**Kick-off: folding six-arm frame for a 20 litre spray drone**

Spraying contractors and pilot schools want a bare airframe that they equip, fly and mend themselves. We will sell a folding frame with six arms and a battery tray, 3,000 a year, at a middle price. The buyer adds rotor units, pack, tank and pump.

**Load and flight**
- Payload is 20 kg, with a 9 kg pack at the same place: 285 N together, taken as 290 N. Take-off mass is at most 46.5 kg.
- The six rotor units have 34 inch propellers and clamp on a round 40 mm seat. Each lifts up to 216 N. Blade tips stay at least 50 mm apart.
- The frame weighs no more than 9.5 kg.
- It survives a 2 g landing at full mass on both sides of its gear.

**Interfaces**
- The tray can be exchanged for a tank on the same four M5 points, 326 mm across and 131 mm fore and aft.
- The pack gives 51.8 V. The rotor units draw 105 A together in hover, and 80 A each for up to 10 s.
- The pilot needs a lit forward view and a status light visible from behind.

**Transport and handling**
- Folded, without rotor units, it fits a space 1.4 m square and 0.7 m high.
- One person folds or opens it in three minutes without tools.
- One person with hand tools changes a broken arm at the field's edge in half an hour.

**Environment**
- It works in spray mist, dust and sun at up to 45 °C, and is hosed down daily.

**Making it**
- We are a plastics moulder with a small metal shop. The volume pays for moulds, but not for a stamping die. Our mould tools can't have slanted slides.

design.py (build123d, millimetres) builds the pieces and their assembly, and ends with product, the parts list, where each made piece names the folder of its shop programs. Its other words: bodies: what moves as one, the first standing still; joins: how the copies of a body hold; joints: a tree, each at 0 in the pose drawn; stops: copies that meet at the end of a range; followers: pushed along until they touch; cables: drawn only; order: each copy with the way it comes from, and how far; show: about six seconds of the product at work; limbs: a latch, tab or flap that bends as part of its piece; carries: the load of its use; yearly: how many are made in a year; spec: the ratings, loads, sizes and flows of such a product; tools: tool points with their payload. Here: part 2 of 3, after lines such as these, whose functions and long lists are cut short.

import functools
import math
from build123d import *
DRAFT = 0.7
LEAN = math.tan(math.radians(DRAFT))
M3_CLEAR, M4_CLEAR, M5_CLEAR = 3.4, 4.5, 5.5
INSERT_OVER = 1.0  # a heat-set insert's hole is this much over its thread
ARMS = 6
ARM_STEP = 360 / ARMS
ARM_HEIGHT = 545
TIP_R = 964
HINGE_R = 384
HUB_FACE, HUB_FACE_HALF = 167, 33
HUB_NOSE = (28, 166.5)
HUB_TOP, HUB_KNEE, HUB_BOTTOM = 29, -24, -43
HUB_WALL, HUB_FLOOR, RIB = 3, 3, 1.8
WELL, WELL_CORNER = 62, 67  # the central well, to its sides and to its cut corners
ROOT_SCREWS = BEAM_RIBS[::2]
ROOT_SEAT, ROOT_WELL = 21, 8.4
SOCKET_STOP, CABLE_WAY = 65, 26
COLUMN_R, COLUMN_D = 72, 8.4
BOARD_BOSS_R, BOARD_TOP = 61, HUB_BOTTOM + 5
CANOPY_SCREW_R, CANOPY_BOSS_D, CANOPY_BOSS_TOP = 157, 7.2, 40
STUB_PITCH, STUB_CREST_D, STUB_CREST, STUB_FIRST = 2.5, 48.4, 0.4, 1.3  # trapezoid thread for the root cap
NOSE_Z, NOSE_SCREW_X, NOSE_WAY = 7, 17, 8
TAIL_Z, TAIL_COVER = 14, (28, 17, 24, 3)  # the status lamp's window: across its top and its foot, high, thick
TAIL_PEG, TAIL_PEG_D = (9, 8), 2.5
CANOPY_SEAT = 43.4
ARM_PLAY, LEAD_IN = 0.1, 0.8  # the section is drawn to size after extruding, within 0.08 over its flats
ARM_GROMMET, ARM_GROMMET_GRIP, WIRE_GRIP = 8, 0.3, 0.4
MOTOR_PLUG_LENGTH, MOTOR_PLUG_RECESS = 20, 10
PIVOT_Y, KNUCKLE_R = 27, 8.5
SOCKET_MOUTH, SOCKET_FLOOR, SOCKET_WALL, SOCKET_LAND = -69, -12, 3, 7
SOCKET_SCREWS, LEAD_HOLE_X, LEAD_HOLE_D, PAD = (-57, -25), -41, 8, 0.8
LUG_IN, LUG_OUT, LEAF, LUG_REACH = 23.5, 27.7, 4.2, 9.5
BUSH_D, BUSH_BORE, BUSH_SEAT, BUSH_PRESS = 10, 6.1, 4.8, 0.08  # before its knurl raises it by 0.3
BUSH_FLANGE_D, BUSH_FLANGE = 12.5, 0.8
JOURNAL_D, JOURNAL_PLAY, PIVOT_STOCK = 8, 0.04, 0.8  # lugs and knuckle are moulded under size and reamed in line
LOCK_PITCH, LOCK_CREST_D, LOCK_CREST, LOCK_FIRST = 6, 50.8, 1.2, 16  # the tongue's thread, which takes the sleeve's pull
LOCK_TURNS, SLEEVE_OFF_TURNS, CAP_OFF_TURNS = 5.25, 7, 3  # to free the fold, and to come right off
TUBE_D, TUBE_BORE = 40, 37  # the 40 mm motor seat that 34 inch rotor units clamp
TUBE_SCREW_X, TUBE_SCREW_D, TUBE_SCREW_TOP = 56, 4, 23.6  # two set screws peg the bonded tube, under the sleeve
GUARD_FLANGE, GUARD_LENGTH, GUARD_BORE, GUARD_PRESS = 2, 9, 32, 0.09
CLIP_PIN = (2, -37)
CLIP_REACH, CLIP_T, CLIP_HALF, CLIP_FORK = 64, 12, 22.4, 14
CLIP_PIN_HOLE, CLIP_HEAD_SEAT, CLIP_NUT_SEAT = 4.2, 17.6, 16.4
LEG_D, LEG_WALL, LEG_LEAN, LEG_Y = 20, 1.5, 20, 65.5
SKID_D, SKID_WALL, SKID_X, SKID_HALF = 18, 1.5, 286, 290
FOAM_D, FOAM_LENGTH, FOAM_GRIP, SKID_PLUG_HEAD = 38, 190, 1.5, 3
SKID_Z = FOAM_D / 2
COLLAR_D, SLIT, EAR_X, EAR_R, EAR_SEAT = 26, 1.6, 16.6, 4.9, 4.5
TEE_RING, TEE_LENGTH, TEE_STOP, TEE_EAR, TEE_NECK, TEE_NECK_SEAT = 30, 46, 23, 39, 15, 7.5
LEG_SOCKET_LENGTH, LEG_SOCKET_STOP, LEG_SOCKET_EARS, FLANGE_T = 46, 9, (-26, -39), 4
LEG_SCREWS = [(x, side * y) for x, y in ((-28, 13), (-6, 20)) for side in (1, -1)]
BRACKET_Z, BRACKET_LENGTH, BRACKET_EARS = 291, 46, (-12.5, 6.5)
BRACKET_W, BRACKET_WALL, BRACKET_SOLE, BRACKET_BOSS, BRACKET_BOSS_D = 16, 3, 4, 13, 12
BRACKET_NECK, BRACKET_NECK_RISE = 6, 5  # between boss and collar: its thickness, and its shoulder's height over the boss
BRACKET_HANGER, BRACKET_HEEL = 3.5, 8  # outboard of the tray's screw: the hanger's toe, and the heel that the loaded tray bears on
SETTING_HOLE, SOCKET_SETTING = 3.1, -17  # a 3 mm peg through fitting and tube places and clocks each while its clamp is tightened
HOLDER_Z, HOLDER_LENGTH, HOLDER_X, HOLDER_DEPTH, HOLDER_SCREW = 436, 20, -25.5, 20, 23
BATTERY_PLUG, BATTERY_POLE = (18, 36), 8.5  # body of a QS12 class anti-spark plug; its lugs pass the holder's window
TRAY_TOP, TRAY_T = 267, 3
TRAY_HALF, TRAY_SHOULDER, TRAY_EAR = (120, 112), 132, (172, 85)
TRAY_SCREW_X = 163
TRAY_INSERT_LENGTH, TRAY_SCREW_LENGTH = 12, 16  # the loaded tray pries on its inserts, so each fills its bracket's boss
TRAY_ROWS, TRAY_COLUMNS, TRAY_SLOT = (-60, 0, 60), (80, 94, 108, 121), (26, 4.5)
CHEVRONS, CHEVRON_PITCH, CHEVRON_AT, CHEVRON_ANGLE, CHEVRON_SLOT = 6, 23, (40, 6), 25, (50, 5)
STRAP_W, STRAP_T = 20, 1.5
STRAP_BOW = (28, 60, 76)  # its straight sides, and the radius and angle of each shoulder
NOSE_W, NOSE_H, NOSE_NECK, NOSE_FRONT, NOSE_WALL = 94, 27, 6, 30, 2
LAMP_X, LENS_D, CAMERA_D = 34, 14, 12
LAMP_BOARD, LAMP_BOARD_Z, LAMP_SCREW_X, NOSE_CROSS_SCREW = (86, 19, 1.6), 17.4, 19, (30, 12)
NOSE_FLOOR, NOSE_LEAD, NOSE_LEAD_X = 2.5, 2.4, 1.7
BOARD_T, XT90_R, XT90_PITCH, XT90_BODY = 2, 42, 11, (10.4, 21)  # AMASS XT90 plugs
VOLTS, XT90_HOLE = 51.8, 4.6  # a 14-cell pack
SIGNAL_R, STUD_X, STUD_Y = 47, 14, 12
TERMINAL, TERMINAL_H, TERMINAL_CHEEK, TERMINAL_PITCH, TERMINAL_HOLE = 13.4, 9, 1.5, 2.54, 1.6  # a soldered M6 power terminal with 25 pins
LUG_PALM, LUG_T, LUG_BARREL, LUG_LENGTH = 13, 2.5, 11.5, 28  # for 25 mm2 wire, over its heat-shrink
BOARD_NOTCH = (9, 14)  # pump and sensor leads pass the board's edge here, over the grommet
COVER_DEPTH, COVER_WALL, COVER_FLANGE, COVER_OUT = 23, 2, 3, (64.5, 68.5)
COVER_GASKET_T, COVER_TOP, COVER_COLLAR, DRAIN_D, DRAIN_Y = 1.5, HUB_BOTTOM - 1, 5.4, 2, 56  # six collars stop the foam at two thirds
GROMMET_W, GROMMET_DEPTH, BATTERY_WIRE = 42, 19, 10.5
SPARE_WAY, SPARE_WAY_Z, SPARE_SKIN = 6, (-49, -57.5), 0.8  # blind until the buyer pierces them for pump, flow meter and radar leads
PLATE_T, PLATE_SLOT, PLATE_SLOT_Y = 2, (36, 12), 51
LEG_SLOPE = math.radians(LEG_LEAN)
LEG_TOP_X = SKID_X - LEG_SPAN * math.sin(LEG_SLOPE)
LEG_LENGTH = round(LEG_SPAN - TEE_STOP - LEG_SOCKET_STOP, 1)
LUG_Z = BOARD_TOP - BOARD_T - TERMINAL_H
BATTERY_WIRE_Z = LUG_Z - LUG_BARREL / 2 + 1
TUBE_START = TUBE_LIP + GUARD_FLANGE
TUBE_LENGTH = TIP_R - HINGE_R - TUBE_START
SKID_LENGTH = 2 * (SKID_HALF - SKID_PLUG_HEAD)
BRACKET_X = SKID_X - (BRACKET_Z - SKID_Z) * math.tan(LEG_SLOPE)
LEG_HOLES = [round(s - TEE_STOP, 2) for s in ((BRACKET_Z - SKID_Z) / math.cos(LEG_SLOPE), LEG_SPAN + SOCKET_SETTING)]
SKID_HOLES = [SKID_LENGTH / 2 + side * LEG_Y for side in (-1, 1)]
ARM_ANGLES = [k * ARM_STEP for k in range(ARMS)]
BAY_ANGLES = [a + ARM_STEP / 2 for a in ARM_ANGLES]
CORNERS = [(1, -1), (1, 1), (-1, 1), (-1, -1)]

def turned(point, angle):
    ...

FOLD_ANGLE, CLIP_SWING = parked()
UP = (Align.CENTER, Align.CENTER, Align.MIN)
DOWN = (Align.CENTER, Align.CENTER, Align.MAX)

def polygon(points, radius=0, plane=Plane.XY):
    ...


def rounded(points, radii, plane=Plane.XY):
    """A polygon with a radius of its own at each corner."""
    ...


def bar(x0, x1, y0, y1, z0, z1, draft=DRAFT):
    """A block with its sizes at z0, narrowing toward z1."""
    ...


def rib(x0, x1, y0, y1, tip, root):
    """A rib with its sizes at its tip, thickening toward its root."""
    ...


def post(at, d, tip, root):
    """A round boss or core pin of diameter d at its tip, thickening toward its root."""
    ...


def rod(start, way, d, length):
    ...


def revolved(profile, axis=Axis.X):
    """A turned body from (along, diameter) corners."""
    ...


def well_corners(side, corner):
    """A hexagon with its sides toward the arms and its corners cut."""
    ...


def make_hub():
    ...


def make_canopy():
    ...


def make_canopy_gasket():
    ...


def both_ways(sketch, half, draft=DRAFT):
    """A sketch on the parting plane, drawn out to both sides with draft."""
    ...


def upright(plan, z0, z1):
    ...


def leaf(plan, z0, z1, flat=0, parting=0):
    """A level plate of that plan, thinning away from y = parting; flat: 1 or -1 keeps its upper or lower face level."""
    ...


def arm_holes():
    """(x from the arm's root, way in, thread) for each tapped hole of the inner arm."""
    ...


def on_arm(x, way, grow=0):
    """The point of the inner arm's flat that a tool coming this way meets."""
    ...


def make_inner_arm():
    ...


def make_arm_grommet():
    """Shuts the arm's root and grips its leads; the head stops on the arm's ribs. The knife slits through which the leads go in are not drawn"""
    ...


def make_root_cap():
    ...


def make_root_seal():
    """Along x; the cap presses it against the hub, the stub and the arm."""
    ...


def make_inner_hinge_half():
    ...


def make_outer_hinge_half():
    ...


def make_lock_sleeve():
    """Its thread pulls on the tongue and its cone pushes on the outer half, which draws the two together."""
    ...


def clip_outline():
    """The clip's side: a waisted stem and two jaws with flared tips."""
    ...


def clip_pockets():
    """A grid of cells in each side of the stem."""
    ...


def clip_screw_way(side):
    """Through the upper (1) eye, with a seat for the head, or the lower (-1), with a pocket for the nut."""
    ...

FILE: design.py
@functools.cache
def make_parking_clip():
    outline = clip_outline()
    with BuildPart() as clip:
        extrude(outline, amount=CLIP_T / 2, both=True)
        Cylinder(CLIP_T / 2, 2 * CLIP_HALF)
        Box(CLIP_T + 1, CLIP_T + 1, 2 * CLIP_FORK, mode=Mode.SUBTRACT)
        add([*clip_pockets(), clip_screw_way(1), clip_screw_way(-1)], mode=Mode.SUBTRACT)
    return clip.part


def make_pivot_bush():
    """Pressed through a lug to its flange. The two of a hinge butt at z = 0, so the bolt clamps only brass, and the knuckle turns on their journals."""
    journal, seat, shoulder, top = JOURNAL_D - JOURNAL_PLAY, BUSH_D + BUSH_PRESS, LUG_OUT - BUSH_SEAT, LUG_OUT + BUSH_FLANGE
    with BuildPart() as bush:
        add(revolved([(0, BUSH_BORE), (0, journal - 0.6), (0.3, journal), (shoulder, journal), (shoulder, seat - 0.6), (shoulder + 0.3, seat), (LUG_OUT, seat),
                      (LUG_OUT, BUSH_FLANGE_D), (top, BUSH_FLANGE_D), (top, BUSH_BORE)], Axis.Z))
    return bush.part


def make_lead_hole_plug():
    with BuildPart() as plug:
        add(revolved([(-3.7, 0), (-3.7, LEAD_HOLE_D - 0.6), (-3, LEAD_HOLE_D + 0.5), (0, LEAD_HOLE_D + 0.5), (0, 13), (1, 13), (1.6, 11.6), (1.6, 0)], Axis.Z))
    return plug.part


def make_outer_tube():
    with BuildPart() as tube:
        add(revolved([(0, TUBE_BORE), (0, TUBE_D - 0.8), (0.4, TUBE_D), (TUBE_LENGTH, TUBE_D), (TUBE_LENGTH, TUBE_BORE)]))
        add(rod((TUBE_SCREW_X - TUBE_START, -TUBE_D, 0), (0, 1, 0), TUBE_SCREW_D + 0.1, 2 * TUBE_D), mode=Mode.SUBTRACT)
    return tube.part


def make_lead_guard():
    """A round-lipped bush over the carbon tube's cut edge, through which the sheathed leads slide; along x from the tube's end.

    Its grip serves only until the tube is bonded: the flange then lies trapped between the tube's end and the seat's lip.
    """
    bore, spigot, flange, end = GUARD_BORE / 2, (TUBE_BORE + GUARD_PRESS) / 2, TUBE_D / 2 - 0.2, GUARD_LENGTH - GUARD_FLANGE
    corners = [(-GUARD_FLANGE, bore), (end, bore + 0.2), (end, spigot - 0.5), (end - 1, spigot - (end - 1) * LEAN), (0, spigot), (0, flange), (-GUARD_FLANGE, flange)]
    with BuildPart() as guard:
        revolve(rounded(corners, [2.5, 0.8, 0, 0, 0, 0, 0]), Axis.X)
    return guard.part


# Landing gear. Each fitting parts at y = 0; tee and plug holder have their leg along z, while in leg socket and tray bracket it leans by LEG_TILT.


def clamp_ears(heights, side=1):
    """Lugs for the screws that draw a slit collar shut; the nuts sink into their -y ends."""
    with BuildPart() as ears:
        for z in heights:
            shape = rounded([(side * 8, z - EAR_R), (side * (EAR_X + EAR_R), z - EAR_R), (side * (EAR_X + EAR_R), z + EAR_R), (side * 8, z + EAR_R)][::side], [0, EAR_R - 0.2, EAR_R - 0.2, 0], Plane.XZ)
            extrude(shape, amount=EAR_SEAT + 2.2, taper=1)
            extrude(shape, amount=-EAR_SEAT, taper=1)
    return ears.part


def screw_way(x, z, seat):
    """A clearance hole along y, with a seat for the head at +y and a hexagon pocket for the nut at -y."""
    with BuildPart() as way:
        add([rod((x, -seat, z), (0, 1, 0), M3_CLEAR, 2 * seat), Solid.make_cone(3.1, 3.2, 6, Plane((x, seat, z), z_dir=(0, 1, 0)))])
        with BuildSketch(Plane.XZ.offset(seat)):
            with Locations((x, z)):
                RegularPolygon(2.8, 6, major_radius=False, rotation=30)
        extrude(amount=6, taper=-1)
    return way.part


def collar_bore(z0, z1, slit_to, sides=(1,)):
    """The seat for a leg from its mouth at z0 to z1, and the slit."""
    lead = math.copysign(0.7, z1 - z0)
    with BuildPart() as bore:
        add(revolved([(z0, 0), (z0, LEG_D + 1.4), (z0 + lead, LEG_D), (z1, LEG_D), (z1, 0)], Axis.Z))
        for side in sides:
            thin = SLIT / 2 - abs(slit_to - z0) * LEAN * 0.75
            extrude(polygon([(-SLIT / 2, z0), (SLIT / 2, z0), (thin, slit_to), (-thin, slit_to)], plane=Plane.YZ), amount=EAR_X + EAR_R + 1, dir=(side, 0, 0))
    return bore.part


def setting_hole(z):
    """Across a fitting and its tube, along y."""
    return rod((0, -COLLAR_D, z), (0, 1, 0), SETTING_HOLE, 2 * COLLAR_D)


LEG_TILT = Rot(0, -LEG_LEAN, 0)
LEG_SOCKET_GATE = (-36.4, 0, -2.6)


def gate_pad(at):
    """A pip on a flange's end that takes the mould's gate, square to the leg."""
    return Pos(*at) * LEG_TILT * Solid.make_cone(1.3, 1.6, 2.5, Plane.YZ)


def leg_socket_bore():
    return LEG_TILT * (collar_bore(-LEG_SOCKET_LENGTH, -LEG_SOCKET_STOP, LEG_SOCKET_EARS[0] + 9) + post((0, 0), LEG_D - 2.6, 5, -LEG_SOCKET_STOP))


@functools.cache
def leg_socket_blank():
    """About the point where the leg's axis meets the hub's floor."""
    flange = rounded([(-35, -18), (-10, -26), (3, -26), (14.5, -9), (15, 0), (14.5, 9), (3, 26), (-10, 26), (-35, 18), (-35.4, 0)], [4, 6, 5, 4, 0, 4, 5, 6, 4, 0])
    with BuildPart() as socket:
        add(LEG_TILT * rod((0, 0, -LEG_SOCKET_LENGTH), (0, 0, 1), COLLAR_D, LEG_SOCKET_LENGTH + 6))
        add(both_ways(polygon([(-33, -2), (-2, -38), (0, -2)], plane=Plane.XZ), 1.4))
        split(bisect_by=Plane.XY.offset(-1), keep=Keep.BOTTOM)
        add([leaf(flange, -FLANGE_T, 0, 1), gate_pad(LEG_SOCKET_GATE), LEG_TILT * clamp_ears(LEG_SOCKET_EARS)])
        add([leg_socket_bore(), LEG_TILT * setting_hole(SOCKET_SETTING), *(LEG_TILT * screw_way(EAR_X, z, EAR_SEAT) for z in LEG_SOCKET_EARS)], mode=Mode.SUBTRACT)
    return socket.part


def make_leg_socket():
    with BuildPart() as socket:
        add(leg_socket_blank())
        with Locations(*LEG_SCREWS):
            Hole(M4_CLEAR / 2, FLANGE_T)
    return socket.part


BRACKET_FOOT = (TRAY_SCREW_X - BRACKET_X, 0, TRAY_TOP - BRACKET_Z)
BRACKET_GATE = (BRACKET_FOOT[0] - 9.4, 0, BRACKET_FOOT[2] + 1.4)


def bracket_bore():
    return LEG_TILT * collar_bore(-BRACKET_LENGTH / 2, BRACKET_LENGTH / 2, BRACKET_LENGTH / 2)


@functools.cache
def tray_bracket_blank():
    """A block that runs full width into the collar, with a pocket in each side: sole and hanger are the flanges of its web."""
    x, _, z = BRACKET_FOOT
    beside_leg = lambda r, s: turned((-r, s), LEG_LEAN)
    at_height = lambda r, level: beside_leg(r, (level + r * math.sin(LEG_SLOPE)) / math.cos(LEG_SLOPE))
    inside, skin, hanger, sole, top = LEG_D / 2 - 1, COLLAR_D / 2, x + BRACKET_HANGER, z + BRACKET_SOLE, z + BRACKET_BOSS + BRACKET_NECK_RISE
    block = polygon([(x, z + 0.2), at_height(inside, z + 0.2), beside_leg(inside, 10), beside_leg(skin + 0.3, 8), (hanger, top), (hanger, sole - 1), (x, sole - 1)], plane=Plane.XZ)
    pocket = polygon([(hanger + BRACKET_NECK, sole), at_height(inside + 2, sole), beside_leg(inside + 2, 1.5), (hanger + BRACKET_NECK, top - 1.7)], 1.2, Plane.XZ.offset(BRACKET_WALL / 2))
    half, heel, boss_r = BRACKET_W / 2 - 0.3, x + BRACKET_HEEL, BRACKET_BOSS_D / 2
    foot = rounded([(x - 8, -half), (heel, -half), (heel + 0.3, 0), (heel, half), (x - 8, half), (x - 8.3, 0)], [4, 0, 0, 0, 4, 0])
    # the insert's boss keeps its full width into the hanger
    boss = rounded([(x - boss_r, -boss_r), (hanger + 2, -boss_r), (hanger + 2, boss_r), (x - boss_r, boss_r)], [boss_r - 0.2, 0, 0, boss_r - 0.2])
    with BuildPart() as pockets:
        extrude(pocket, amount=BRACKET_W / 2, taper=-1)
        mirror(about=Plane.XZ)
    with BuildPart() as bracket:
        add(both_ways(block, BRACKET_W / 2))
        add(pockets.part, mode=Mode.SUBTRACT)
        add([LEG_TILT * rod((0, 0, -BRACKET_LENGTH / 2), (0, 0, 1), COLLAR_D, BRACKET_LENGTH), LEG_TILT * clamp_ears(BRACKET_EARS)])
        add([leaf(foot, z, sole, -1), gate_pad(BRACKET_GATE), upright(boss, z, z + BRACKET_BOSS)])
        add([bracket_bore(), LEG_TILT * setting_hole(0), *(LEG_TILT * screw_way(EAR_X, s, EAR_SEAT) for s in BRACKET_EARS)], mode=Mode.SUBTRACT)
    return bracket.part


def make_tray_bracket():
    with BuildPart() as bracket:
        add(tray_bracket_blank())
        with Locations(BRACKET_FOOT):
            Cylinder((5 + INSERT_OVER) / 2, BRACKET_BOSS, align=UP, mode=Mode.SUBTRACT)
    return bracket.part


def tee_leg_bore():
    with BuildPart() as bore:
        add(collar_bore(TEE_LENGTH, TEE_STOP, SKID_D / 2 - 4, (1, -1)))
        add(revolved([(5, 0), (5, 10), (13, 10.4), (TEE_STOP - 3, LEG_D - 2.6), (TEE_STOP + 1, LEG_D - 2.4), (TEE_STOP + 1, 0)], Axis.Z))
        add([bar(-3.6, 3.6, *sorted((side * 4.8, side * LEG_D / 2)), 4, TEE_NECK + 4.2) for side in (1, -1)], mode=Mode.SUBTRACT)  # pads behind the neck screw's head and nut
    return bore.part


def tee_skid_bore():
    half = TEE_RING / 2
    return revolved([(-half, 0), (-half, SKID_D + 1.2), (0.6 - half, SKID_D), (half - 0.6, SKID_D), (half, SKID_D + 1.2), (half, 0)])


@functools.cache
def make_tee():
    """About the crossing of leg and skid; the skid lies along x."""
    with BuildPart() as tee:
        add(rod((-TEE_RING / 2, 0, 0), (1, 0, 0), SKID_D + 6, TEE_RING))
        add(revolved([(5, 0), (5, 17), (12, 17), (TEE_STOP - 3, COLLAR_D), (TEE_LENGTH, COLLAR_D), (TEE_LENGTH, 0)], Axis.Z))
        add([clamp_ears([TEE_EAR], side) for side in (1, -1)])
        add(Solid.make_cone(5, 4.7, TEE_NECK_SEAT + 2.5, Plane((0, 0, TEE_NECK), z_dir=(0, -1, 0))))
        add([tee_leg_bore(), tee_skid_bore(), setting_hole(0), screw_way(0, TEE_NECK, TEE_NECK_SEAT), *(screw_way(side * EAR_X, TEE_EAR, EAR_SEAT) for side in (1, -1))], mode=Mode.SUBTRACT)
    return tee.part


def holder_bore():
    return collar_bore(-HOLDER_LENGTH / 2, HOLDER_LENGTH / 2, HOLDER_LENGTH / 2)


@functools.cache
def make_plug_holder():
    w, h = BATTERY_PLUG
    with BuildSketch(Plane.XZ) as frame:
        with Locations((HOLDER_X, 0)):
            RectangleRounded(w + 5.6, h + 5.6, 4)
    with BuildSketch(Plane.XZ) as window:
        with Locations((HOLDER_X, 0)):
            RectangleRounded(w + 0.4, h + 0.4, 2)
    with BuildPart() as holder:
        add([rod((0, 0, -HOLDER_LENGTH / 2), (0, 0, 1), COLLAR_D, HOLDER_LENGTH), clamp_ears([0]), both_ways(frame.sketch, HOLDER_DEPTH / 2)])
        add(both_ways(polygon([(-15, -8), (-10, -8), (-10, 8), (-15, 8)], plane=Plane.XZ), 3))
        add([Solid.make_cone(3.8, 3.65, HOLDER_DEPTH / 2, Plane((HOLDER_X, 0, z * HOLDER_SCREW), z_dir=(0, y, 0))) for y, z in CORNERS])
        add([holder_bore(), both_ways(window.sketch, HOLDER_DEPTH / 2 + 1, -DRAFT), screw_way(EAR_X, 0, EAR_SEAT),
             *(Solid.make_cone(1.1, 1.22, HOLDER_DEPTH / 2, Plane((HOLDER_X, 0, z * HOLDER_SCREW), z_dir=(0, y, 0))) for y, z in CORNERS)], mode=Mode.SUBTRACT)
    return holder.part


def plain_tube(d, wall_thickness, length, setting_holes=()):
    with BuildPart() as tube:
        with BuildSketch():
            Circle(d / 2)
            Circle(d / 2 - wall_thickness, mode=Mode.SUBTRACT)
        extrude(amount=length)
        for z in setting_holes:
            add(setting_hole(z), mode=Mode.SUBTRACT)
    return tube.part


def make_leg():
    return plain_tube(LEG_D, LEG_WALL, LEG_LENGTH, LEG_HOLES)


def make_skid():
    return plain_tube(SKID_D, SKID_WALL, SKID_LENGTH, SKID_HOLES)


FOAM_WALL = (FOAM_D - SKID_D + FOAM_GRIP) / 2


def make_skid_sleeve():
    return plain_tube(FOAM_D, FOAM_WALL, FOAM_LENGTH)


def make_skid_plug():
    """Its three fins are 1 mm over the skid's bore when free, and are drawn as they sit"""
    fin, core = SKID_D - 2 * SKID_WALL + 0.06, 12.6
    fins = [corner for z in (-11, -7.5, -4) for corner in ((z, core), (z + 0.7, fin), (z + 1.1, fin), (z + 1.1, core))]
    with BuildPart() as plug:
        add(revolved([(0, 0), (0, core - 3), (-12, core - 3), (-12, core), *fins, (0, core), (0, SKID_D), (SKID_PLUG_HEAD - 1, SKID_D),
                      (SKID_PLUG_HEAD, SKID_D - 3), (SKID_PLUG_HEAD, 0)], Axis.Z))
    return plug.part


def tray_slots():
    """(middle, length, width, angle) of every slot."""
    straps = [((x, y), *TRAY_SLOT, 90) for y in TRAY_ROWS for x in (0, *TRAY_COLUMNS, *(-c for c in TRAY_COLUMNS))]
    ys = [CHEVRON_AT[1] + (k - (CHEVRONS - 1) / 2) * CHEVRON_PITCH for k in range(CHEVRONS)]
    return straps + [((side * CHEVRON_AT[0], y), *CHEVRON_SLOT, side * CHEVRON_ANGLE) for side in (1, -1) for y in ys]


def make_tray():
    quarter = [TRAY_EAR, (TRAY_SHOULDER, TRAY_EAR[1]), TRAY_HALF]
    half = quarter + [(-x, y) for x, y in reversed(quarter)]
    with BuildPart() as tray:
        extrude(rounded(half + [(-x, -y) for x, y in half], [8] * 12), amount=TRAY_T)
        with BuildSketch():
            for at, length, width, angle in tray_slots():
                with Locations(at):
                    SlotOverall(length, width, rotation=angle)
            with GridLocations(2 * TRAY_SCREW_X, 2 * LEG_Y, 2, 2):
                Circle(M5_CLEAR / 2)
        extrude(amount=TRAY_T, mode=Mode.SUBTRACT)
    return tray.part


def make_battery_strap():
    """A closed loop through two slots, standing up ready for the pack; z = 0 is the tray's top."""
    x, (rise, radius, angle) = TRAY_COLUMNS[-1], STRAP_BOW

    def loop(out):
        low = -TRAY_T - STRAP_T / 2 - out
        with BuildSketch(Plane.XZ) as side:
            with BuildLine():
                shoulder = CenterArc((x - radius, rise), radius + out, 0, angle)
                other = CenterArc((radius - x, rise), radius + out, 180 - angle, angle)
                TangentArc(shoulder @ 1, other @ 0, tangent=shoulder % 1)
                FilletPolyline((-x - out, rise), (-x - out, low), (x + out, low), (x + out, rise), radius=2 + out)
            make_face()
        return side.sketch

    outside, inside = loop(STRAP_T / 2), loop(-STRAP_T / 2)
    with BuildPart() as strap:
        extrude(outside, amount=STRAP_W / 2, both=True)
        extrude(inside, amount=STRAP_W / 2, both=True, mode=Mode.SUBTRACT)
    return strap.part


# Nose and tail


def nose_section(shrink, z):
    with BuildSketch(Plane.XY.offset(z)) as section:
        RectangleRounded(NOSE_W - 2 * shrink, NOSE_H - 2 * shrink, 6.5 - shrink)
    return section.sketch


def nose_cross_holes(d, depth):
    x, z = NOSE_CROSS_SCREW
    return [rod((side * x, -NOSE_H / 2 - 1, z), (0, 1, 0), d, depth + 1) for side in (1, -1)]


def make_nose_base():
    with BuildPart() as base:
        with BuildSketch(Plane.XY.offset(NOSE_NECK)):
            RectangleRounded(50, 20, 4)
        extrude(amount=-NOSE_NECK, taper=1)
        extrude(nose_section(NOSE_WALL + 0.2, NOSE_NECK), amount=NOSE_WALL)
        for side in (1, -1):
            x, y = side * NOSE_CROSS_SCREW[0], NOSE_WALL + 0.2 - NOSE_H / 2
            add(bar(x - 2.6, x + 2.6, y, y + 6, NOSE_NECK + NOSE_WALL, NOSE_CROSS_SCREW[1] + 3.2))
        with BuildSketch(Plane.XY.offset(NOSE_NECK + NOSE_WALL)):
            RectangleRounded(46, 16, 2.5)
        extrude(amount=NOSE_FLOOR - NOSE_NECK - NOSE_WALL, taper=1, mode=Mode.SUBTRACT)
        add([rod((x, 0, 0), (0, 0, 1), d, 3) for x, d in ((-NOSE_SCREW_X, M3_CLEAR), (0, NOSE_WAY), (NOSE_SCREW_X, M3_CLEAR))], mode=Mode.SUBTRACT)
        add(nose_cross_holes(1.8, 9), mode=Mode.SUBTRACT)
    return base.part


def make_nose_grommet():
    """Shuts the way through nose base and hub wall round both leads. Its knife slits are not drawn"""
    d, tip = NOSE_WAY + 2 * ARM_GROMMET_GRIP, -HUB_WALL - 1.5
    with BuildPart() as grommet:
        add(revolved([(tip, 0), (tip, NOSE_WAY - 0.4), (tip + 1, d), (NOSE_FLOOR, d), (NOSE_FLOOR, 12), (NOSE_FLOOR + 1.5, 12), (NOSE_FLOOR + 1.5, 0)], Axis.Z))
        with GridLocations(2 * NOSE_LEAD_X, 0, 2, 1):
            Cylinder((NOSE_LEAD - WIRE_GRIP) / 2, 12, mode=Mode.SUBTRACT)
    return grommet.part


def nose_windows():
    return [rod((x, 0, NOSE_FRONT - NOSE_WALL), (0, 0, 1), d + 0.2, NOSE_WALL + 1) for x, d in ((-LAMP_X, LENS_D), (0, CAMERA_D), (LAMP_X, LENS_D))]


def make_nose_housing():
    lean, board = (NOSE_FRONT - NOSE_NECK) * LEAN, LAMP_BOARD_Z + LAMP_BOARD[2]
    with BuildPart() as housing:
        loft([nose_section(0, NOSE_NECK), nose_section(lean, NOSE_FRONT - 1.4), nose_section(lean + 1.4, NOSE_FRONT)], ruled=True)
        add(bar(-21, 21, -NOSE_H / 2 - 1.3, NOSE_H / 2 + 1.3, NOSE_NECK, NOSE_FRONT - 3, 1.5))
        loft([nose_section(NOSE_WALL, NOSE_NECK), nose_section(NOSE_WALL + lean, NOSE_FRONT - NOSE_WALL)], ruled=True, mode=Mode.SUBTRACT)
        extrude(nose_section(3.2, NOSE_FRONT - 0.5), amount=1, mode=Mode.SUBTRACT)
        add([post((side * LAMP_SCREW_X, 0), 4.8, board, NOSE_FRONT - 1) for side in (1, -1)])
        add([*nose_windows(), *nose_cross_holes(2.6, 3), *(post((side * LAMP_SCREW_X, 0), 1.7, board + 8.5, board) for side in (1, -1))], mode=Mode.SUBTRACT)
    return housing.part


def make_lamp_lens():
    """Stands on the lamp board; its shoulder lies behind the housing's front."""
    shoulder = NOSE_FRONT - NOSE_WALL - LAMP_BOARD_Z - LAMP_BOARD[2]
    with BuildPart() as lens:
        with BuildSketch(Plane.XZ):
            with BuildLine():
                Polyline((0, shoulder), (5.4, shoulder - 1), (6.6, shoulder - 2), (6.9, 0), (8.6, 0), (8.4, shoulder), (LENS_D / 2, shoulder), (LENS_D / 2, shoulder + 1.8))
                TangentArc((0, shoulder + 3), (LENS_D / 2, shoulder + 1.8), tangent=(1, 0))
                Line((0, shoulder + 3), (0, shoulder))
            make_face()
        revolve(axis=Axis.Z)
    return lens.part


def make_lamp_board():
    with BuildPart() as board:
        with BuildSketch():
            RectangleRounded(*LAMP_BOARD[:2], 4)
            with Locations((LAMP_SCREW_X, 0), (-LAMP_SCREW_X, 0)):
                Circle(1.25, mode=Mode.SUBTRACT)
        extrude(amount=LAMP_BOARD[2])
    return board.part


def make_camera():
    with BuildPart() as camera:
        Box(14, 14, 8.8, align=UP)
        add(revolved([(8, 0), (8, CAMERA_D), (17.2, CAMERA_D), (18, CAMERA_D - 1.6), (18, 8), (17.4, 7.4), (18, 0)], Axis.Z))
    return camera.part


def make_tail_lamp_cover():
    """A keystone window, bedded in sealant over the lamp's flange; two pegs set it upright."""
    top, foot, high, thick = TAIL_COVER
    with BuildPart() as cover:
        extrude(polygon([(-foot / 2, -high / 2), (foot / 2, -high / 2), (top / 2, high / 2), (-top / 2, high / 2)], 2), amount=thick, taper=2)
        add([post((side * TAIL_PEG[0], TAIL_PEG[1]), TAIL_PEG_D - 0.3, -1.5, 0.5) for side in (1, -1)])
        add(rod((0, 0, 0), (0, 0, 1), 10.4, 2), mode=Mode.SUBTRACT)
    return cover.part


def make_status_lamp():
    return revolved([(-7, 0), (-7, NOSE_WAY - 0.2), (0, NOSE_WAY - 0.2), (0, 10), (1.9, 10), (1.9, 0)], Axis.Z)


# Power well and controller plate


def xt90_outline(grow=0):
    """Two cut corners key the plug, at its minus pole."""
    w, h = (size / 2 + grow for size in XT90_BODY)
    return polygon([(-w, -h), (w, -h), (w, h - 3), (w - 3, h), (3 - w, h), (-w, h - 3)])


def xt90_pins(z0, d, length):
    return [rod((0, side * XT90_PITCH / 2, z0), (0, 0, 1), d, length) for side in (1, -1)]


def make_xt90_socket():
    with BuildPart() as socket:
        extrude(xt90_outline(), amount=15)
        add(upright(xt90_outline(-1), 4, 15), mode=Mode.SUBTRACT)
        add(xt90_pins(-BOARD_T - 1, 4.4, BOARD_T + 2))
    return socket.part


def make_xt90_plug():
    """z = 0 is the socket's rim."""
    with BuildPart() as plug:
        add([upright(xt90_outline(-0.99), -10.5, 0), upright(xt90_outline(), 0, 7), *xt90_pins(7, 5.6, 3)])
    return plug.part


def make_motor_plug():
    """Along z from its solder cups."""
    with BuildPart() as plug:
        add([upright(xt90_outline(), 3, 10), upright(xt90_outline(-1), 10, MOTOR_PLUG_LENGTH), *xt90_pins(0, 5.6, 3)])
        add(xt90_pins(10, 4.5, 10), mode=Mode.SUBTRACT)
    return plug.part


def power_board_corners():
    corners, (deep, wide) = well_corners(WELL - 1, WELL_CORNER - 1), BOARD_NOTCH
    notch = [(1 - WELL + x, side * wide / 2) for x, side in ((0, 1), (deep, 1), (deep, -1), (0, -1))]
    return [*corners[:ARMS + 1], *notch, *corners[ARMS + 1:]]


def terminal_pins():
    return [(i * TERMINAL_PITCH, j * TERMINAL_PITCH) for i in range(-2, 3) for j in range(-2, 3)]

def make_power_terminal():
    """Stands on z = 0 with its pins in the board; two cheeks keep the lug from turning."""
    with BuildPart() as terminal:
        Box(TERMINAL, TERMINAL + 2 * TERMINAL_CHEEK, TERMINAL_H + LUG_T, align=UP)
        with Locations((0, 0, TERMINAL_H)):
            Box(TERMINAL, TERMINAL, LUG_T, align=UP, mode=Mode.SUBTRACT)
            Cylinder(3, TERMINAL_H - 1, align=DOWN, mode=Mode.SUBTRACT)
        with Locations(*terminal_pins()):
            Cylinder(TERMINAL_HOLE / 2 - 0.1, BOARD_T + 1, align=DOWN)
    return terminal.part


def make_power_board():
    with BuildPart() as board:
        extrude(polygon(power_board_corners()), amount=BOARD_T)
        with BuildSketch():
            with PolarLocations(BOARD_BOSS_R, ARMS, BAY_ANGLES[0]):
                Circle(1.6)
            with Locations((STUD_X, STUD_Y), (STUD_X, -STUD_Y)), Locations(*terminal_pins()):
                Circle(TERMINAL_HOLE / 2)
            with PolarLocations(XT90_R, ARMS), Locations((0, XT90_PITCH / 2), (0, -XT90_PITCH / 2)):
                Circle(XT90_HOLE / 2)
        extrude(amount=BOARD_T, mode=Mode.SUBTRACT)
    return board.part


def make_cable_lug():
    """The palm lies on z = 0; the wire leaves along +x."""
    neck, barrel, axis = TERMINAL / 2 + 1, 15, LUG_BARREL / 2 - 1
    with BuildPart() as lug:
        with BuildSketch():
            Circle(LUG_PALM / 2)
            Rectangle(neck + 0.1, LUG_PALM, align=(Align.MIN, Align.CENTER))
            Circle(3.2, mode=Mode.SUBTRACT)
        extrude(amount=LUG_T)
        with BuildSketch(Plane.YZ.offset(neck)), Locations((0, LUG_T / 2)):
            RectangleRounded(LUG_PALM, LUG_T, 0.4)
        with BuildSketch(Plane.YZ.offset(barrel)), Locations((0, axis)):
            RectangleRounded(LUG_BARREL, LUG_BARREL, LUG_BARREL / 2 - 0.02)
        loft()
        add(rod((barrel, 0, axis), (1, 0, 0), LUG_BARREL, LUG_LENGTH - barrel))
        add(rod((barrel, 0, axis), (1, 0, 0), 7, LUG_LENGTH - barrel), mode=Mode.SUBTRACT)
    return lug.part


def grommet_notch(grow, x0, x1):
    half = GROMMET_W / 2 + grow
    side = polygon([(0.5 - half, COVER_TOP - GROMMET_DEPTH - grow), (half - 0.5, COVER_TOP - GROMMET_DEPTH - grow), (half, COVER_TOP + 0.1), (-half, COVER_TOP + 0.1)], plane=Plane.YZ.offset(x0))
    with BuildPart() as notch:
        extrude(side, amount=x1 - x0, dir=(1, 0, 0))
    return notch.part


def cover_flange_corners():
    return [turned((COLUMN_R + 6.5, 0), a) for a in BAY_ANGLES]


def make_board_cover():
    floor, lean = COVER_TOP - COVER_DEPTH, COVER_DEPTH * math.tan(math.radians(1))
    section = lambda shrink, z: polygon(well_corners(*(size - shrink for size in COVER_OUT)), 5 - shrink, Plane.XY.offset(z))
    with BuildPart() as cover:
        extrude(polygon(cover_flange_corners(), 6, Plane.XY.offset(COVER_TOP)), amount=-COVER_FLANGE)
        loft([section(0, COVER_TOP), section(lean, floor)], ruled=True)
        loft([section(COVER_WALL, COVER_TOP), section(COVER_WALL + lean, floor + COVER_WALL)], ruled=True, mode=Mode.SUBTRACT)
        add(rib(STUD_X - LUG_LENGTH - 4, STUD_X + TERMINAL, -0.6, 0.6, COVER_TOP - 1, floor + 1))  # a barrier between plus and minus
        with Locations((0, 0, COVER_TOP)), PolarLocations(COLUMN_R, ARMS, BAY_ANGLES[0]):
            Cylinder(COVER_COLLAR / 2, HUB_BOTTOM - COVER_TOP, align=UP)
            Cylinder(M3_CLEAR / 2, 2 * COVER_FLANGE, mode=Mode.SUBTRACT)
        # a weep hole fore and aft, far from the terminals
        with Locations((0, DRAIN_Y, floor), (0, -DRAIN_Y, floor)):
            Cylinder(DRAIN_D / 2, COVER_WALL, align=UP, mode=Mode.SUBTRACT)
        add(grommet_notch(0, -COLUMN_R, 5 - WELL), mode=Mode.SUBTRACT)
        add(Solid.make_box(10, GROMMET_W + 6, COVER_FLANGE, Plane((-COVER_OUT[0] - 10, -GROMMET_W / 2 - 3, COVER_TOP - COVER_FLANGE))), mode=Mode.SUBTRACT)
    return cover.part


def cover_gasket_window():
    return well_corners(WELL, WELL_CORNER - 1)


def make_cover_gasket():
    with BuildPart() as gasket:
        with BuildSketch():
            add(polygon(cover_flange_corners(), 6))
            add(polygon(cover_gasket_window(), 2), mode=Mode.SUBTRACT)
            with PolarLocations(COLUMN_R, ARMS, BAY_ANGLES[0]):
                Circle(COVER_COLLAR / 2 + 0.1, mode=Mode.SUBTRACT)
        extrude(amount=COVER_GASKET_T)
    return gasket.part


def make_lead_grommet():
    """Sits in the cover's notch with a lip on each side of the wall, and grips both battery wires.

    Each way has a knife slit to the nearest edge, so finished leads are laid in from the side; the slits are not drawn
    """
    outer, inner = -COVER_OUT[0], COVER_WALL + 0.3 - COVER_OUT[0]
    with BuildPart() as grommet:
        add([grommet_notch(0.2, outer - 1, inner + 1), grommet_notch(1.6, outer - 2, outer), grommet_notch(1.6, inner, inner + 2)])
        add([rod((outer - 3, side * STUD_Y, BATTERY_WIRE_Z), (1, 0, 0), BATTERY_WIRE - WIRE_GRIP, 10) for side in (1, -1)], mode=Mode.SUBTRACT)
        add([rod((outer - 2 + SPARE_SKIN, 0, z), (1, 0, 0), SPARE_WAY, 10) for z in SPARE_WAY_Z], mode=Mode.SUBTRACT)
    return grommet.part


def make_battery_plug():
    """z = 0 is the holder's face; the wires leave toward -z. The plug and its screw-on shell are drawn as one"""
    w, h = BATTERY_PLUG
    with BuildPart() as plug:
        with BuildSketch():
            RectangleRounded(w, h, 2)
        extrude(amount=-HOLDER_DEPTH)
        with BuildSketch():
            RectangleRounded(w + 3, 2 * HOLDER_SCREW + 7, 5)
            with Locations((0, HOLDER_SCREW), (0, -HOLDER_SCREW)):
                Circle(1.6, mode=Mode.SUBTRACT)
        extrude(amount=2.5)
        with BuildSketch(Plane.XY.offset(2.5)):
            RectangleRounded(w - 3, h - 3, 3)
            with Locations((0, BATTERY_POLE), (0, -BATTERY_POLE)):
                Circle(5, mode=Mode.SUBTRACT)
        extrude(amount=-14, mode=Mode.SUBTRACT)
    return plug.part


def plate_outline():
    return polygon(well_corners(WELL + 6, COLUMN_R + 5), 3)


def make_controller_plate():
    with BuildPart() as plate:
        extrude(plate_outline(), amount=PLATE_T)
        with BuildSketch():
            with PolarLocations(COLUMN_R, ARMS, BAY_ANGLES[0]):
                Circle(M3_CLEAR / 2)
            with Locations((0, PLATE_SLOT_Y), (0, -PLATE_SLOT_Y)):
                SlotOverall(*PLATE_SLOT)
        extrude(amount=PLATE_T, mode=Mode.SUBTRACT)
    return plate.part


# Sizes, places on the plate, and the sockets on top of the bought electronics
MODULES = {"Flight controller": ((46, 72, 18), (0, 0), [(x, y) for x in (-14, 0, 14) for y in (-28, 28)]),
           "Power module": ((28, 42, 14), (-42, 0), [(-7, 14), (7, 14), (0, -14)]),
           "Receiver": ((24, 30, 10), (41, -15), [(-5, -9), (5, 0)]),
           "CAN hub": ((24, 22, 10), (41, 15), [(-5, 5), (5, -4)])}


def cased_module(name):
    size, _, sockets = MODULES[name]
    with BuildPart() as case:
        with BuildSketch():
            RectangleRounded(*size[:2], 3)
        extrude(amount=size[2])
        chamfer(case.faces().sort_by(Axis.Z)[-1].edges(), 1)
        with Locations(*((x, y, size[2]) for x, y in sockets)):
            Box(9, 5, 4, align=DOWN, mode=Mode.SUBTRACT)
    return case.part


def make_flight_controller():
    return cased_module("Flight controller")


def make_power_module():
    return cased_module("Power module")


def make_receiver():
    return cased_module("Receiver")


def make_can_hub():
    return cased_module("CAN hub")


# Standard parts


def socket_screw(d, length, head, key, seat=0):
    """head: the corners of its head, from the shank up."""
    top = head[-1][0]
    with BuildPart() as screw:
        add(revolved([(-length, 0), (-length, d * 0.8), (d * 0.1 - length, d), (seat, d), *head, (top, 0)], Axis.Z))
        with BuildSketch(Plane.XY.offset(top)):
            RegularPolygon(key / 2, 6, major_radius=False)
        extrude(amount=-0.35 * d, mode=Mode.SUBTRACT)
    return screw.part


def set_screw(d, length):
    return socket_screw(d, length, [(0, d)], d / 2, -0.1)


def cap_screw(d, length):
    across, key = {3: (5.5, 2.5), 4: (7, 3), 6: (10, 5)}[d]
    return socket_screw(d, length, [(0, across), (0.9 * d, across), (d, 0.9 * across)], key)


def button_screw(d, length):
    across, key = {3: (5.7, 2), 4: (7.6, 2.5), 5: (9.5, 3), 6: (10.5, 4)}[d]
    return socket_screw(d, length, [(0, across), (0.08 * d, across), (0.22 * d, 0.9 * across), (0.55 * d, 0.46 * across)], key)


def tapping_screw(d, length):
    with BuildPart() as screw:
        add(revolved([(-length, 0), (-length, 0.2 * d), (0.8 * d - length, d), (0, d), (0, 1.9 * d), (0.48 * d, 1.9 * d), (0.83 * d, 1.25 * d), (0.83 * d, 0)], Axis.Z))
        with Locations((0, 0, 0.83 * d), Location((0, 0, 0.83 * d), 90)):
            Box(d, 0.25 * d, 0.4 * d, align=DOWN, mode=Mode.SUBTRACT)
    return screw.part


def locknut(d):
    flats, body, height = {3: (5.5, 2.4, 4), 4: (7, 3.2, 5), 6: (10, 5.2, 7)}[d]
    with BuildPart() as nut:
        with BuildSketch():
            RegularPolygon(flats / 2, 6, major_radius=False)
        extrude(amount=body)
        add(revolved([(body, 0), (body, 0.94 * flats), (height, 0.8 * flats), (height, 0)], Axis.Z))
        Cylinder(d / 2, height, align=UP, mode=Mode.SUBTRACT)
    return nut.part


def insert(d, length):
    return revolved([(-length, d), (-length, d + INSERT_OVER), (0, d + INSERT_OVER), (0, d)], Axis.Z)


def wave_washer():
    return revolved([(0, 6.4), (0, 12), (0.5, 12), (0.5, 6.4)], Axis.Z)


# Places

def facing(at, way, across=None):
    """A place whose z points the given way."""
    return Plane(at, x_dir=across, z_dir=way).location


TOP, BOTTOM = (0, 0, 1), (0, 0, -1)
HUB = Pos(0, 0, ARM_HEIGHT)
ARM = [HUB * Rot(0, 0, a) for a in ARM_ANGLES]
BAY = [HUB * Rot(0, 0, a) for a in BAY_ANGLES]
HINGE = [arm * Pos(HINGE_R, 0) for arm in ARM]
CLIP = [hinge * Pos(*CLIP_PIN) for hinge in HINGE]
NOSE = HUB * facing((0, -HUB_NOSE[1], NOSE_Z), (0, -1, 0), (1, 0, 0))
TAIL = HUB * facing((0, HUB_NOSE[1] - TAIL_Z * LEAN, TAIL_Z), (0, 1, LEAN), (-1, 0, 0))
LAMPS = NOSE * Pos(0, 0, LAMP_BOARD_Z + LAMP_BOARD[2])
PLATE = HUB * Pos(0, 0, HUB_TOP + PLATE_T)
STUD = [HUB * facing((STUD_X, side * STUD_Y, LUG_Z), BOTTOM, (-1, 0, 0)) for side in (1, -1)]
SIDE = [Rot(0, 0, 0 if sx > 0 else 180) * Pos(0, sx * sy * LEG_Y) for sx, sy in CORNERS]
LEG_SOCKET = [side * Pos(LEG_TOP_X, 0, ARM_HEIGHT + HUB_BOTTOM) for side in SIDE]
BRACKET = [side * Pos(BRACKET_X, 0, BRACKET_Z) for side in SIDE]
FOOT = [side * Pos(SKID_X, 0, SKID_Z) * LEG_TILT for side in SIDE]
TEE = [foot * Rot(0, 0, -90) for foot in FOOT]
HOLDER = FOOT[2] * Pos(0, 0, (HOLDER_Z - SKID_Z) / math.cos(LEG_SLOPE))
BATTERY_INLET = HOLDER * facing((HOLDER_X, -HOLDER_DEPTH / 2, 0), (0, -1, 0), (1, 0, 0))
SKID_END = [facing((sx * SKID_X, sy * SKID_HALF, SKID_Z), (0, sy, 0)) for sx, sy in CORNERS]
MOTOR_PLUG_X = TIP_R - HINGE_R - MOTOR_PLUG_RECESS - MOTOR_PLUG_LENGTH

# Each clamp screw, at the middle of its slit, with the distance to its head and its nut
EARS = ([place * LEG_TILT * Pos(EAR_X, 0, z) for places, heights in ((LEG_SOCKET, LEG_SOCKET_EARS), (BRACKET, BRACKET_EARS)) for place in places for z in heights]
        + [tee * Pos(side * EAR_X, 0, TEE_EAR) for tee in TEE for side in (1, -1)] + [HOLDER * Pos(EAR_X, 0, 0)])
NECKS = [tee * Pos(0, 0, TEE_NECK) for tee in TEE]
CLAMPS = [(ear, EAR_SEAT) for ear in EARS] + [(neck, TEE_NECK_SEAT) for neck in NECKS]

PLACES = {
    "Canopy screw": [arm * Pos(CANOPY_SCREW_R, 0, CANOPY_SEAT) for arm in ARM],
    "Plate screw": [bay * Pos(COLUMN_R, 0, HUB_TOP + PLATE_T) for bay in BAY],
    "Cover screw": [bay * facing((COLUMN_R, 0, COVER_TOP - COVER_FLANGE), BOTTOM) for bay in BAY],
    "Board screw": [bay * facing((BOARD_BOSS_R, 0, BOARD_TOP - BOARD_T), BOTTOM) for bay in BAY],
    "Hub insert": [*(arm * Pos(CANOPY_SCREW_R, 0, CANOPY_BOSS_TOP) for arm in ARM), *(bay * Pos(COLUMN_R, 0, HUB_TOP) for bay in BAY),
                   *(bay * facing(at, BOTTOM) for at in ((COLUMN_R, 0, HUB_BOTTOM), (BOARD_BOSS_R, 0, BOARD_TOP)) for bay in BAY)],
    "Wall insert": [NOSE * Pos(side * NOSE_SCREW_X, 0, -0.1) for side in (1, -1)],
    "Wall screw": [NOSE * Pos(side * NOSE_SCREW_X, 0, NOSE_FLOOR) for side in (1, -1)],
    "Nose screw": [*(NOSE * facing((side * LAMP_SCREW_X, 0, LAMP_BOARD_Z), BOTTOM) for side in (1, -1)),
                   *(NOSE * facing((side * NOSE_CROSS_SCREW[0], 0.06 - NOSE_H / 2, NOSE_CROSS_SCREW[1]), (0, -1, 0)) for side in (1, -1))],
    "Leg insert": [socket * facing((*at, 0), BOTTOM) for socket in LEG_SOCKET for at in LEG_SCREWS],
    "Leg socket screw": [socket * facing((*at, (abs(at[1]) - 2) * LEAN - FLANGE_T), BOTTOM) for socket in LEG_SOCKET for at in LEG_SCREWS],
    "Clamp screw": [ear * facing((0, EAR_SEAT, 0), (0, 1, 0)) for ear in EARS],
    "Neck screw": [neck * facing((0, TEE_NECK_SEAT, 0), (0, 1, 0)) for neck in NECKS],
    "Clamp nut": [place * facing((0, -seat, 0), (0, -1, 0), TOP) for place, seat in CLAMPS],
    "Tray insert": [bracket * facing(BRACKET_FOOT, BOTTOM) for bracket in BRACKET],
    "Tray screw": [bracket * Pos(0, 0, -TRAY_T) * facing(BRACKET_FOOT, BOTTOM) for bracket in BRACKET],
    "Inlet screw": [BATTERY_INLET * Pos(0, side * HOLDER_SCREW, 2.5) for side in (1, -1)],
    "Root screw": [arm * facing((x, 0, side * ROOT_SEAT), (0, 0, side)) for arm in ARM for x in ROOT_SCREWS for side in (1, -1)],
    "Hinge screw": [arm * Pos(SOCKET_STOP, 0) * facing(on_arm(x, way, ARM_PLAY + SOCKET_WALL + PAD), -Vector(way)) for arm in ARM for x, way, d in arm_holes() if d == 3],
    "Lead hole plug": [hinge * facing(on_arm(LEAD_HOLE_X, (0, 0, -side), ARM_PLAY + SOCKET_WALL + PAD), (0, 0, side)) for hinge in HINGE for side in (1, -1)],
    "Pivot bush": [hinge * facing((0, PIVOT_Y, 0), (0, 0, side)) for hinge in HINGE for side in (1, -1)],
    "Pivot bolt": [hinge * Pos(0, PIVOT_Y, LUG_OUT + BUSH_FLANGE) for hinge in HINGE],
    "Pivot nut": [hinge * facing((0, PIVOT_Y, -LUG_OUT - BUSH_FLANGE), BOTTOM) for hinge in HINGE],
    "Tube screw": [hinge * facing((TUBE_SCREW_X, side * TUBE_SCREW_TOP, 0), (0, side, 0)) for hinge in HINGE for side in (1, -1)],
    "Clip screw": [clip * Pos(0, 0, CLIP_HEAD_SEAT) for clip in CLIP],
    "Clip nut": [clip * facing((0, 0, -CLIP_NUT_SEAT), BOTTOM, (0, 1, 0)) for clip in CLIP],
    "Stud bolt": [stud * Pos(0, 0, LUG_T + 0.5) for stud in STUD],
    "Stud washer": [stud * Pos(0, 0, LUG_T) for stud in STUD],
}

if __name__ == "__main__":
    m3x8, m3x6 = button_screw(3, 8), button_screw(3, 6)

    def copies(piece, places):
        return [place * piece for place in (PLACES[places] if isinstance(places, str) else places)]

    assembly = Compound(children=[
        HUB * make_hub(),  # Hub-1
        HUB * make_canopy(),  # Canopy-1
        HUB * Pos(0, 0, HUB_TOP) * make_canopy_gasket(),  # Canopy gasket-1
        *copies(m3x8, "Canopy screw"),  # Canopy screw
        *copies(insert(3, 5), "Hub insert"),  # Hub insert
        *copies(insert(3, 3), "Wall insert"),  # Wall insert
        *copies(insert(4, 6), "Leg insert"),  # Leg insert
        HUB * Pos(0, 0, HUB_TOP) * make_controller_plate(),  # Controller plate-1
        *copies(m3x8, "Plate screw"),  # Plate screw
        PLATE * Pos(*MODULES["Flight controller"][1]) * make_flight_controller(),  # Flight controller-1
        PLATE * Pos(*MODULES["Power module"][1]) * make_power_module(),  # Power module-1
        PLATE * Pos(*MODULES["Receiver"][1]) * make_receiver(),  # Receiver-1
        PLATE * Pos(*MODULES["CAN hub"][1]) * make_can_hub(),  # CAN hub-1
        HUB * Pos(0, 0, BOARD_TOP - BOARD_T) * make_power_board(),  # Power board-1
        *copies(m3x8, "Board screw"),  # Board screw
        *copies(make_xt90_socket(), [arm * Pos(XT90_R, 0, BOARD_TOP) for arm in ARM]),  # Motor socket
        *copies(make_xt90_plug(), [arm * Pos(XT90_R, 0, BOARD_TOP + 15) for arm in ARM]),  # Arm lead plug
        *copies(make_power_terminal(), [stud * Pos(0, 0, -TERMINAL_H) for stud in STUD]),  # Power terminal
        *copies(make_cable_lug(), STUD),  # Cable lug
        *copies(cap_screw(6, 10), "Stud bolt"),  # Stud bolt
        *copies(wave_washer(), "Stud washer"),  # Stud washer
        HUB * make_board_cover(),  # Board cover-1
        HUB * Pos(0, 0, COVER_TOP) * make_cover_gasket(),  # Cover gasket-1
        HUB * make_lead_grommet(),  # Lead grommet-1
        *copies(m3x8, "Cover screw"),  # Cover screw
        NOSE * make_nose_base(),  # Nose base-1
        NOSE * make_nose_grommet(),  # Nose grommet-1
        NOSE * make_nose_housing(),  # Nose housing-1
        NOSE * Pos(0, 0, LAMP_BOARD_Z) * make_lamp_board(),  # Lamp board-1
        LAMPS * make_camera(),  # Camera-1
        *copies(make_lamp_lens(), [LAMPS * Pos(side * LAMP_X, 0) for side in (1, -1)]),  # Lamp lens
        *copies(tapping_screw(2.2, 6.5), "Nose screw"),  # Nose screw
        TAIL * make_tail_lamp_cover(),  # Tail lamp cover-1
        TAIL * make_status_lamp(),  # Status lamp-1
        *copies(m3x6, "Wall screw"),  # Wall screw
        *copies(make_root_seal(), [arm * Pos(HUB_FACE, 0) for arm in ARM]),  # Root seal
        *copies(make_root_cap(), [arm * Pos(HUB_FACE, 0) for arm in ARM]),  # Root cap
        *copies(make_inner_arm(), [arm * Pos(SOCKET_STOP, 0) for arm in ARM]),  # Inner arm
        *copies(make_arm_grommet(), [arm * Pos(SOCKET_STOP, 0) for arm in ARM]),  # Arm grommet
        *copies(cap_screw(4, 10), "Root screw"),  # Root screw
        *copies(make_inner_hinge_half(), HINGE),  # Inner hinge half
        *copies(m3x8, "Hinge screw"),  # Hinge screw
        *copies(make_lead_hole_plug(), "Lead hole plug"),  # Lead hole plug
        *copies(make_pivot_bush(), "Pivot bush"),  # Pivot bush
        *copies(button_screw(6, 65), "Pivot bolt"),  # Pivot bolt
        *copies(locknut(6), "Pivot nut"),  # Pivot nut
        *copies(make_outer_hinge_half(), HINGE),  # Outer hinge half
        *copies(make_outer_tube(), [hinge * Pos(TUBE_START, 0) for hinge in HINGE]),  # Outer tube
        *copies(make_lead_guard(), [hinge * Pos(TUBE_START, 0) for hinge in HINGE]),  # Lead guard
        *copies(set_screw(TUBE_SCREW_D, 6), "Tube screw"),  # Tube screw
        *copies(make_motor_plug(), [hinge * facing((MOTOR_PLUG_X, 0, 0), (1, 0, 0), (0, 1, 0)) for hinge in HINGE]),  # Motor plug
        *copies(make_lock_sleeve(), HINGE),  # Lock sleeve
        *copies(make_parking_clip(), CLIP),  # Parking clip
        *copies(cap_screw(4, 40), "Clip screw"),  # Clip screw
        *copies(locknut(4), "Clip nut"),  # Clip nut
        *copies(make_leg_socket(), LEG_SOCKET),  # Leg socket
        *copies(cap_screw(4, 10), "Leg socket screw"),  # Leg socket screw
        *copies(make_leg(), [foot * Pos(0, 0, TEE_STOP) for foot in FOOT]),  # Leg
        *copies(make_tray_bracket(), BRACKET),  # Tray bracket
        HOLDER * make_plug_holder(),  # Plug holder-1
        BATTERY_INLET * make_battery_plug(),  # Battery plug-1
        *copies(tapping_screw(2.9, 9.5), "Inlet screw"),  # Inlet screw
        *copies(make_tee(), TEE),  # Tee
        *copies(cap_screw(3, 14), "Clamp screw"),  # Clamp screw
        *copies(cap_screw(3, 20), "Neck screw"),  # Neck screw
        *copies(locknut(3), "Clamp nut"),  # Clamp nut
        *copies(make_skid(), [facing((sx * SKID_X, -SKID_LENGTH / 2, SKID_Z), (0, 1, 0), TOP) * Rot(0, 0, -sx * LEG_LEAN) for sx in (1, -1)]),  # Skid
        *copies(make_skid_sleeve(), [end * Pos(0, 0, -FOAM_LENGTH) for end in SKID_END]),  # Skid sleeve
        *copies(make_skid_plug(), [end * Pos(0, 0, -SKID_PLUG_HEAD) for end in SKID_END]),  # Skid plug
        Pos(0, 0, TRAY_TOP - TRAY_T) * make_tray(),  # Tray-1
        *copies(insert(5, TRAY_INSERT_LENGTH), "Tray insert"),  # Tray insert
        *copies(button_screw(5, TRAY_SCREW_LENGTH), "Tray screw"),  # Tray screw
        Pos(0, TRAY_ROWS[0], TRAY_TOP) * make_battery_strap(),  # Battery strap-1
    ])


def where(place, point=(0, 0, 0)):
    return [round(v, 2) for v in (place * Pos(*point)).position]


def heading(place, way=TOP):
    return [round(v, 4) for v in ((place * Pos(*way)).position - place.position).normalized()]


def named(piece, *numbers):
    return [f"{piece}-{n}" for n in numbers]


def share(piece, k, count):
    """The numbers of the copies that belong to the k-th arm, leg or end."""
    return range(k * count + 1, (k + 1) * count + 1)


def put(names, way, travel):
    return {"put": [names] if isinstance(names, str) else names, "from": list(way), "travel": travel}


def driven(piece, travel, numbers=None):
    """Steps for fasteners, each along its own axis; those that come the same way go in together."""
    ways = {}
    for n in numbers or range(1, len(PLACES[piece]) + 1):
        ways.setdefault(tuple(heading(PLACES[piece][n - 1])), []).append(f"{piece}-{n}")
    return [put(names, way, travel) for way, names in ways.items()]


def screwed(name, place, pitch, turns, travel):
    """Comes along the place's x, and goes the last of its way on a helix."""
    return {"put": [name], "path": [[v * s for v in heading(place, (1, 0, 0))] for s in (turns * pitch, travel)], "lead": pitch, "at": where(place)}


def clamped(numbers):
    return [*driven("Clamp nut", 8, numbers), *driven("Clamp screw", 18, numbers)]


def arm_steps(k):
    n, out, back, side = k + 1, *(heading(ARM[k], way) for way in ((1, 0, 0), (-1, 0, 0), (0, 1, 0)))
    outer = [{"put": [f"Outer tube-{n}"]}, put(f"Lead guard-{n}", back, 12), put(f"Outer hinge half-{n}", back, 72), *driven("Tube screw", 10, share("Tube screw", k, 2)), put(f"Motor plug-{n}", out, 40)]
    arm = [{"put": [f"Inner hinge half-{n}"]}, put(f"Inner arm-{n}", back, 62), put(f"Arm grommet-{n}", back, 12),
           *driven("Hinge screw", 12, share("Hinge screw", k, 8)), *driven("Lead hole plug", 12, share("Lead hole plug", k, 2)),
           {"group": f"outer arm {n}", "steps": outer}, put(f"@outer arm {n}", side, 64), *driven("Pivot bush", 32, share("Pivot bush", k, 2)),
           *driven("Pivot bolt", 70, [n]), *driven("Pivot nut", 15, [n]),
           screwed(f"Lock sleeve-{n}", HINGE[k], LOCK_PITCH, SLEEVE_OFF_TURNS, TUBE_LENGTH),
           put(f"Parking clip-{n}", [-v for v in side], 20), *driven("Clip nut", 12, [n]), *driven("Clip screw", 58, [n])]
    # The root cap is only started here, and is screwed home once the arm is in
    return [put(f"Root seal-{n}", out, 15), screwed(f"Root cap-{n}", ARM[k], STUB_PITCH, CAP_OFF_TURNS, 10), {"group": f"arm {n}", "steps": arm}, put(f"@arm {n}", out, 120),
            *driven("Root screw", 30, share("Root screw", k, 4)), put(f"Arm lead plug-{n}", TOP, 65)]


def leg_steps(k):
    n, down = k + 1, heading(FOOT[k], BOTTOM)
    holder = [{"group": "plug holder", "steps": [{"put": ["Plug holder-1"]}, put("Battery plug-1", heading(BATTERY_INLET), 25), *driven("Inlet screw", 14)]},
              put("@plug holder", down, 440), *clamped([25])]
    return [put(f"Leg-{n}", down, 45), *clamped(share("Leg socket", k, 2)), *(holder if k == 2 else []),
            {"group": f"bracket {n}", "steps": [{"put": [f"Tray bracket-{n}"]}, *driven("Tray insert", TRAY_INSERT_LENGTH + 5, [n])]},
            put(f"@bracket {n}", down, 295), *clamped(share("Tray bracket", k + 4, 2))]


def skid_steps(k):
    legs = [(n, heading(SKID_END[n - 1])) for n in share("Leg", k, 2)]
    skid = [{"put": [f"Skid-{k + 1}"]}, *(put(f"{piece}-{n}", way, travel) for piece, travel in (("Tee", 245), ("Skid plug", 15), ("Skid sleeve", 195)) for n, way in legs)]
    return [{"group": f"skid {k + 1}", "steps": skid}, put(f"@skid {k + 1}", heading(FOOT[2 * k], BOTTOM), 30), *clamped(share("Tee", k + 4, 4)),
            *driven("Clamp nut", 8, [len(EARS) + n for n, _ in legs]), *driven("Neck screw", 25, [n for n, _ in legs])]


FORWARD, AFT = heading(NOSE), heading(TAIL)
# Screws that run in metal without a locknut get medium thread locker, which is kept off the mouldings.
ORDER = [
    {"put": ["Hub-1"]}, *driven("Hub insert", 15), *driven("Leg insert", 12), *driven("Wall insert", 10),
    put(named("Leg socket", 1, 2, 3, 4), BOTTOM, 20), *driven("Leg socket screw", 15),
    *(step for k in range(4) for step in leg_steps(k)), *skid_steps(0), *skid_steps(1),
    {"group": "power board", "steps": [{"put": ["Power board-1"]}, put(named("Motor socket", *range(1, ARMS + 1)), TOP, 10), put(named("Power terminal", 1, 2), BOTTOM, 10)]},
    put("@power board", BOTTOM, 30), *driven("Board screw", 15),
    # The battery lead came crimped and tested, and went lugs first through the holder's window; its wires are laid into the grommet's slits.
    put(named("Cable lug", 1, 2), BOTTOM, 15), *driven("Stud washer", 14), *driven("Stud bolt", 18),
    {"group": "board cover", "steps": [{"put": ["Board cover-1"]}, put("Lead grommet-1", TOP, 25), put("Cover gasket-1", TOP, 10)]}, put("@board cover", BOTTOM, 20), *driven("Cover screw", 28),
    *(step for k in range(ARMS) for step in arm_steps(k)),
    put("Tray-1", BOTTOM, 30), *driven("Tray screw", TRAY_SCREW_LENGTH + 5), {"put": ["Battery strap-1"], "in_place": "threaded"},
    put("Nose base-1", FORWARD, 10), *driven("Wall screw", 15), put("Nose grommet-1", FORWARD, 15), put("Status lamp-1", AFT, 10), put("Tail lamp cover-1", AFT, 10),
    {"group": "nose", "steps": [{"put": ["Nose housing-1"]}, put(named("Lamp lens", 1, 2), AFT, 28),
                                {"group": "lamp board", "steps": [{"put": ["Lamp board-1"]}, put("Camera-1", FORWARD, 10)]},
                                put("@lamp board", AFT, 35), *driven("Nose screw", 22, [1, 2])]},
    put("@nose", FORWARD, 15), *driven("Nose screw", 10, [3, 4]),
    put("Controller plate-1", TOP, 20), *driven("Plate screw", 12), put([f"{name}-1" for name in MODULES], TOP, 10),
    put("Canopy gasket-1", TOP, 15), put("Canopy-1", TOP, 35), *driven("Canopy screw", 15),
]

UNLOCKED = round(360 * LOCK_TURNS)
NUMBERS = range(1, ARMS + 1)


def arm_joints(n):
    hinge, ahead = HINGE[n - 1], n % ARMS + 1
    return [
        {"name": f"fold {n}", "type": "hinge", "on": "frame", "moves": f"arm {n}", "at": where(hinge, (0, PIVOT_Y, 0)), "axis": TOP, "range": [0, FOLD_ANGLE],
         "after": {f"lock {n}": UNLOCKED, f"lock {ahead}": UNLOCKED, f"fold {ahead}": ARM_STEP, f"clip {ahead}": CLIP_SWING}},
        {"name": f"lock {n}", "type": "screw", "on": f"arm {n}", "moves": f"sleeve {n}", "at": where(hinge), "axis": heading(hinge, (1, 0, 0)), "pitch": LOCK_PITCH,
         "range": [0, 360 * SLEEVE_OFF_TURNS], "comes_out": True, "holds_by": [f"Lock sleeve-{n}", f"Inner hinge half-{n}"]},
        {"name": f"cap {n}", "type": "screw", "on": "frame", "moves": f"cap {n}", "at": where(ARM[n - 1], (HUB_FACE, 0, 0)), "axis": heading(hinge, (1, 0, 0)), "pitch": STUB_PITCH,
         "range": [0, 360 * CAP_OFF_TURNS], "comes_out": True, "holds_by": [f"Root cap-{n}", f"Root seal-{n}"]},
        {"name": f"clip {n}", "type": "hinge", "on": "frame", "moves": f"clip {n}", "at": where(CLIP[n - 1]), "axis": TOP, "range": [0, CLIP_SWING],
         "holds_by": [f"Parking clip-{n}", f"Inner hinge half-{n}"]},
    ]
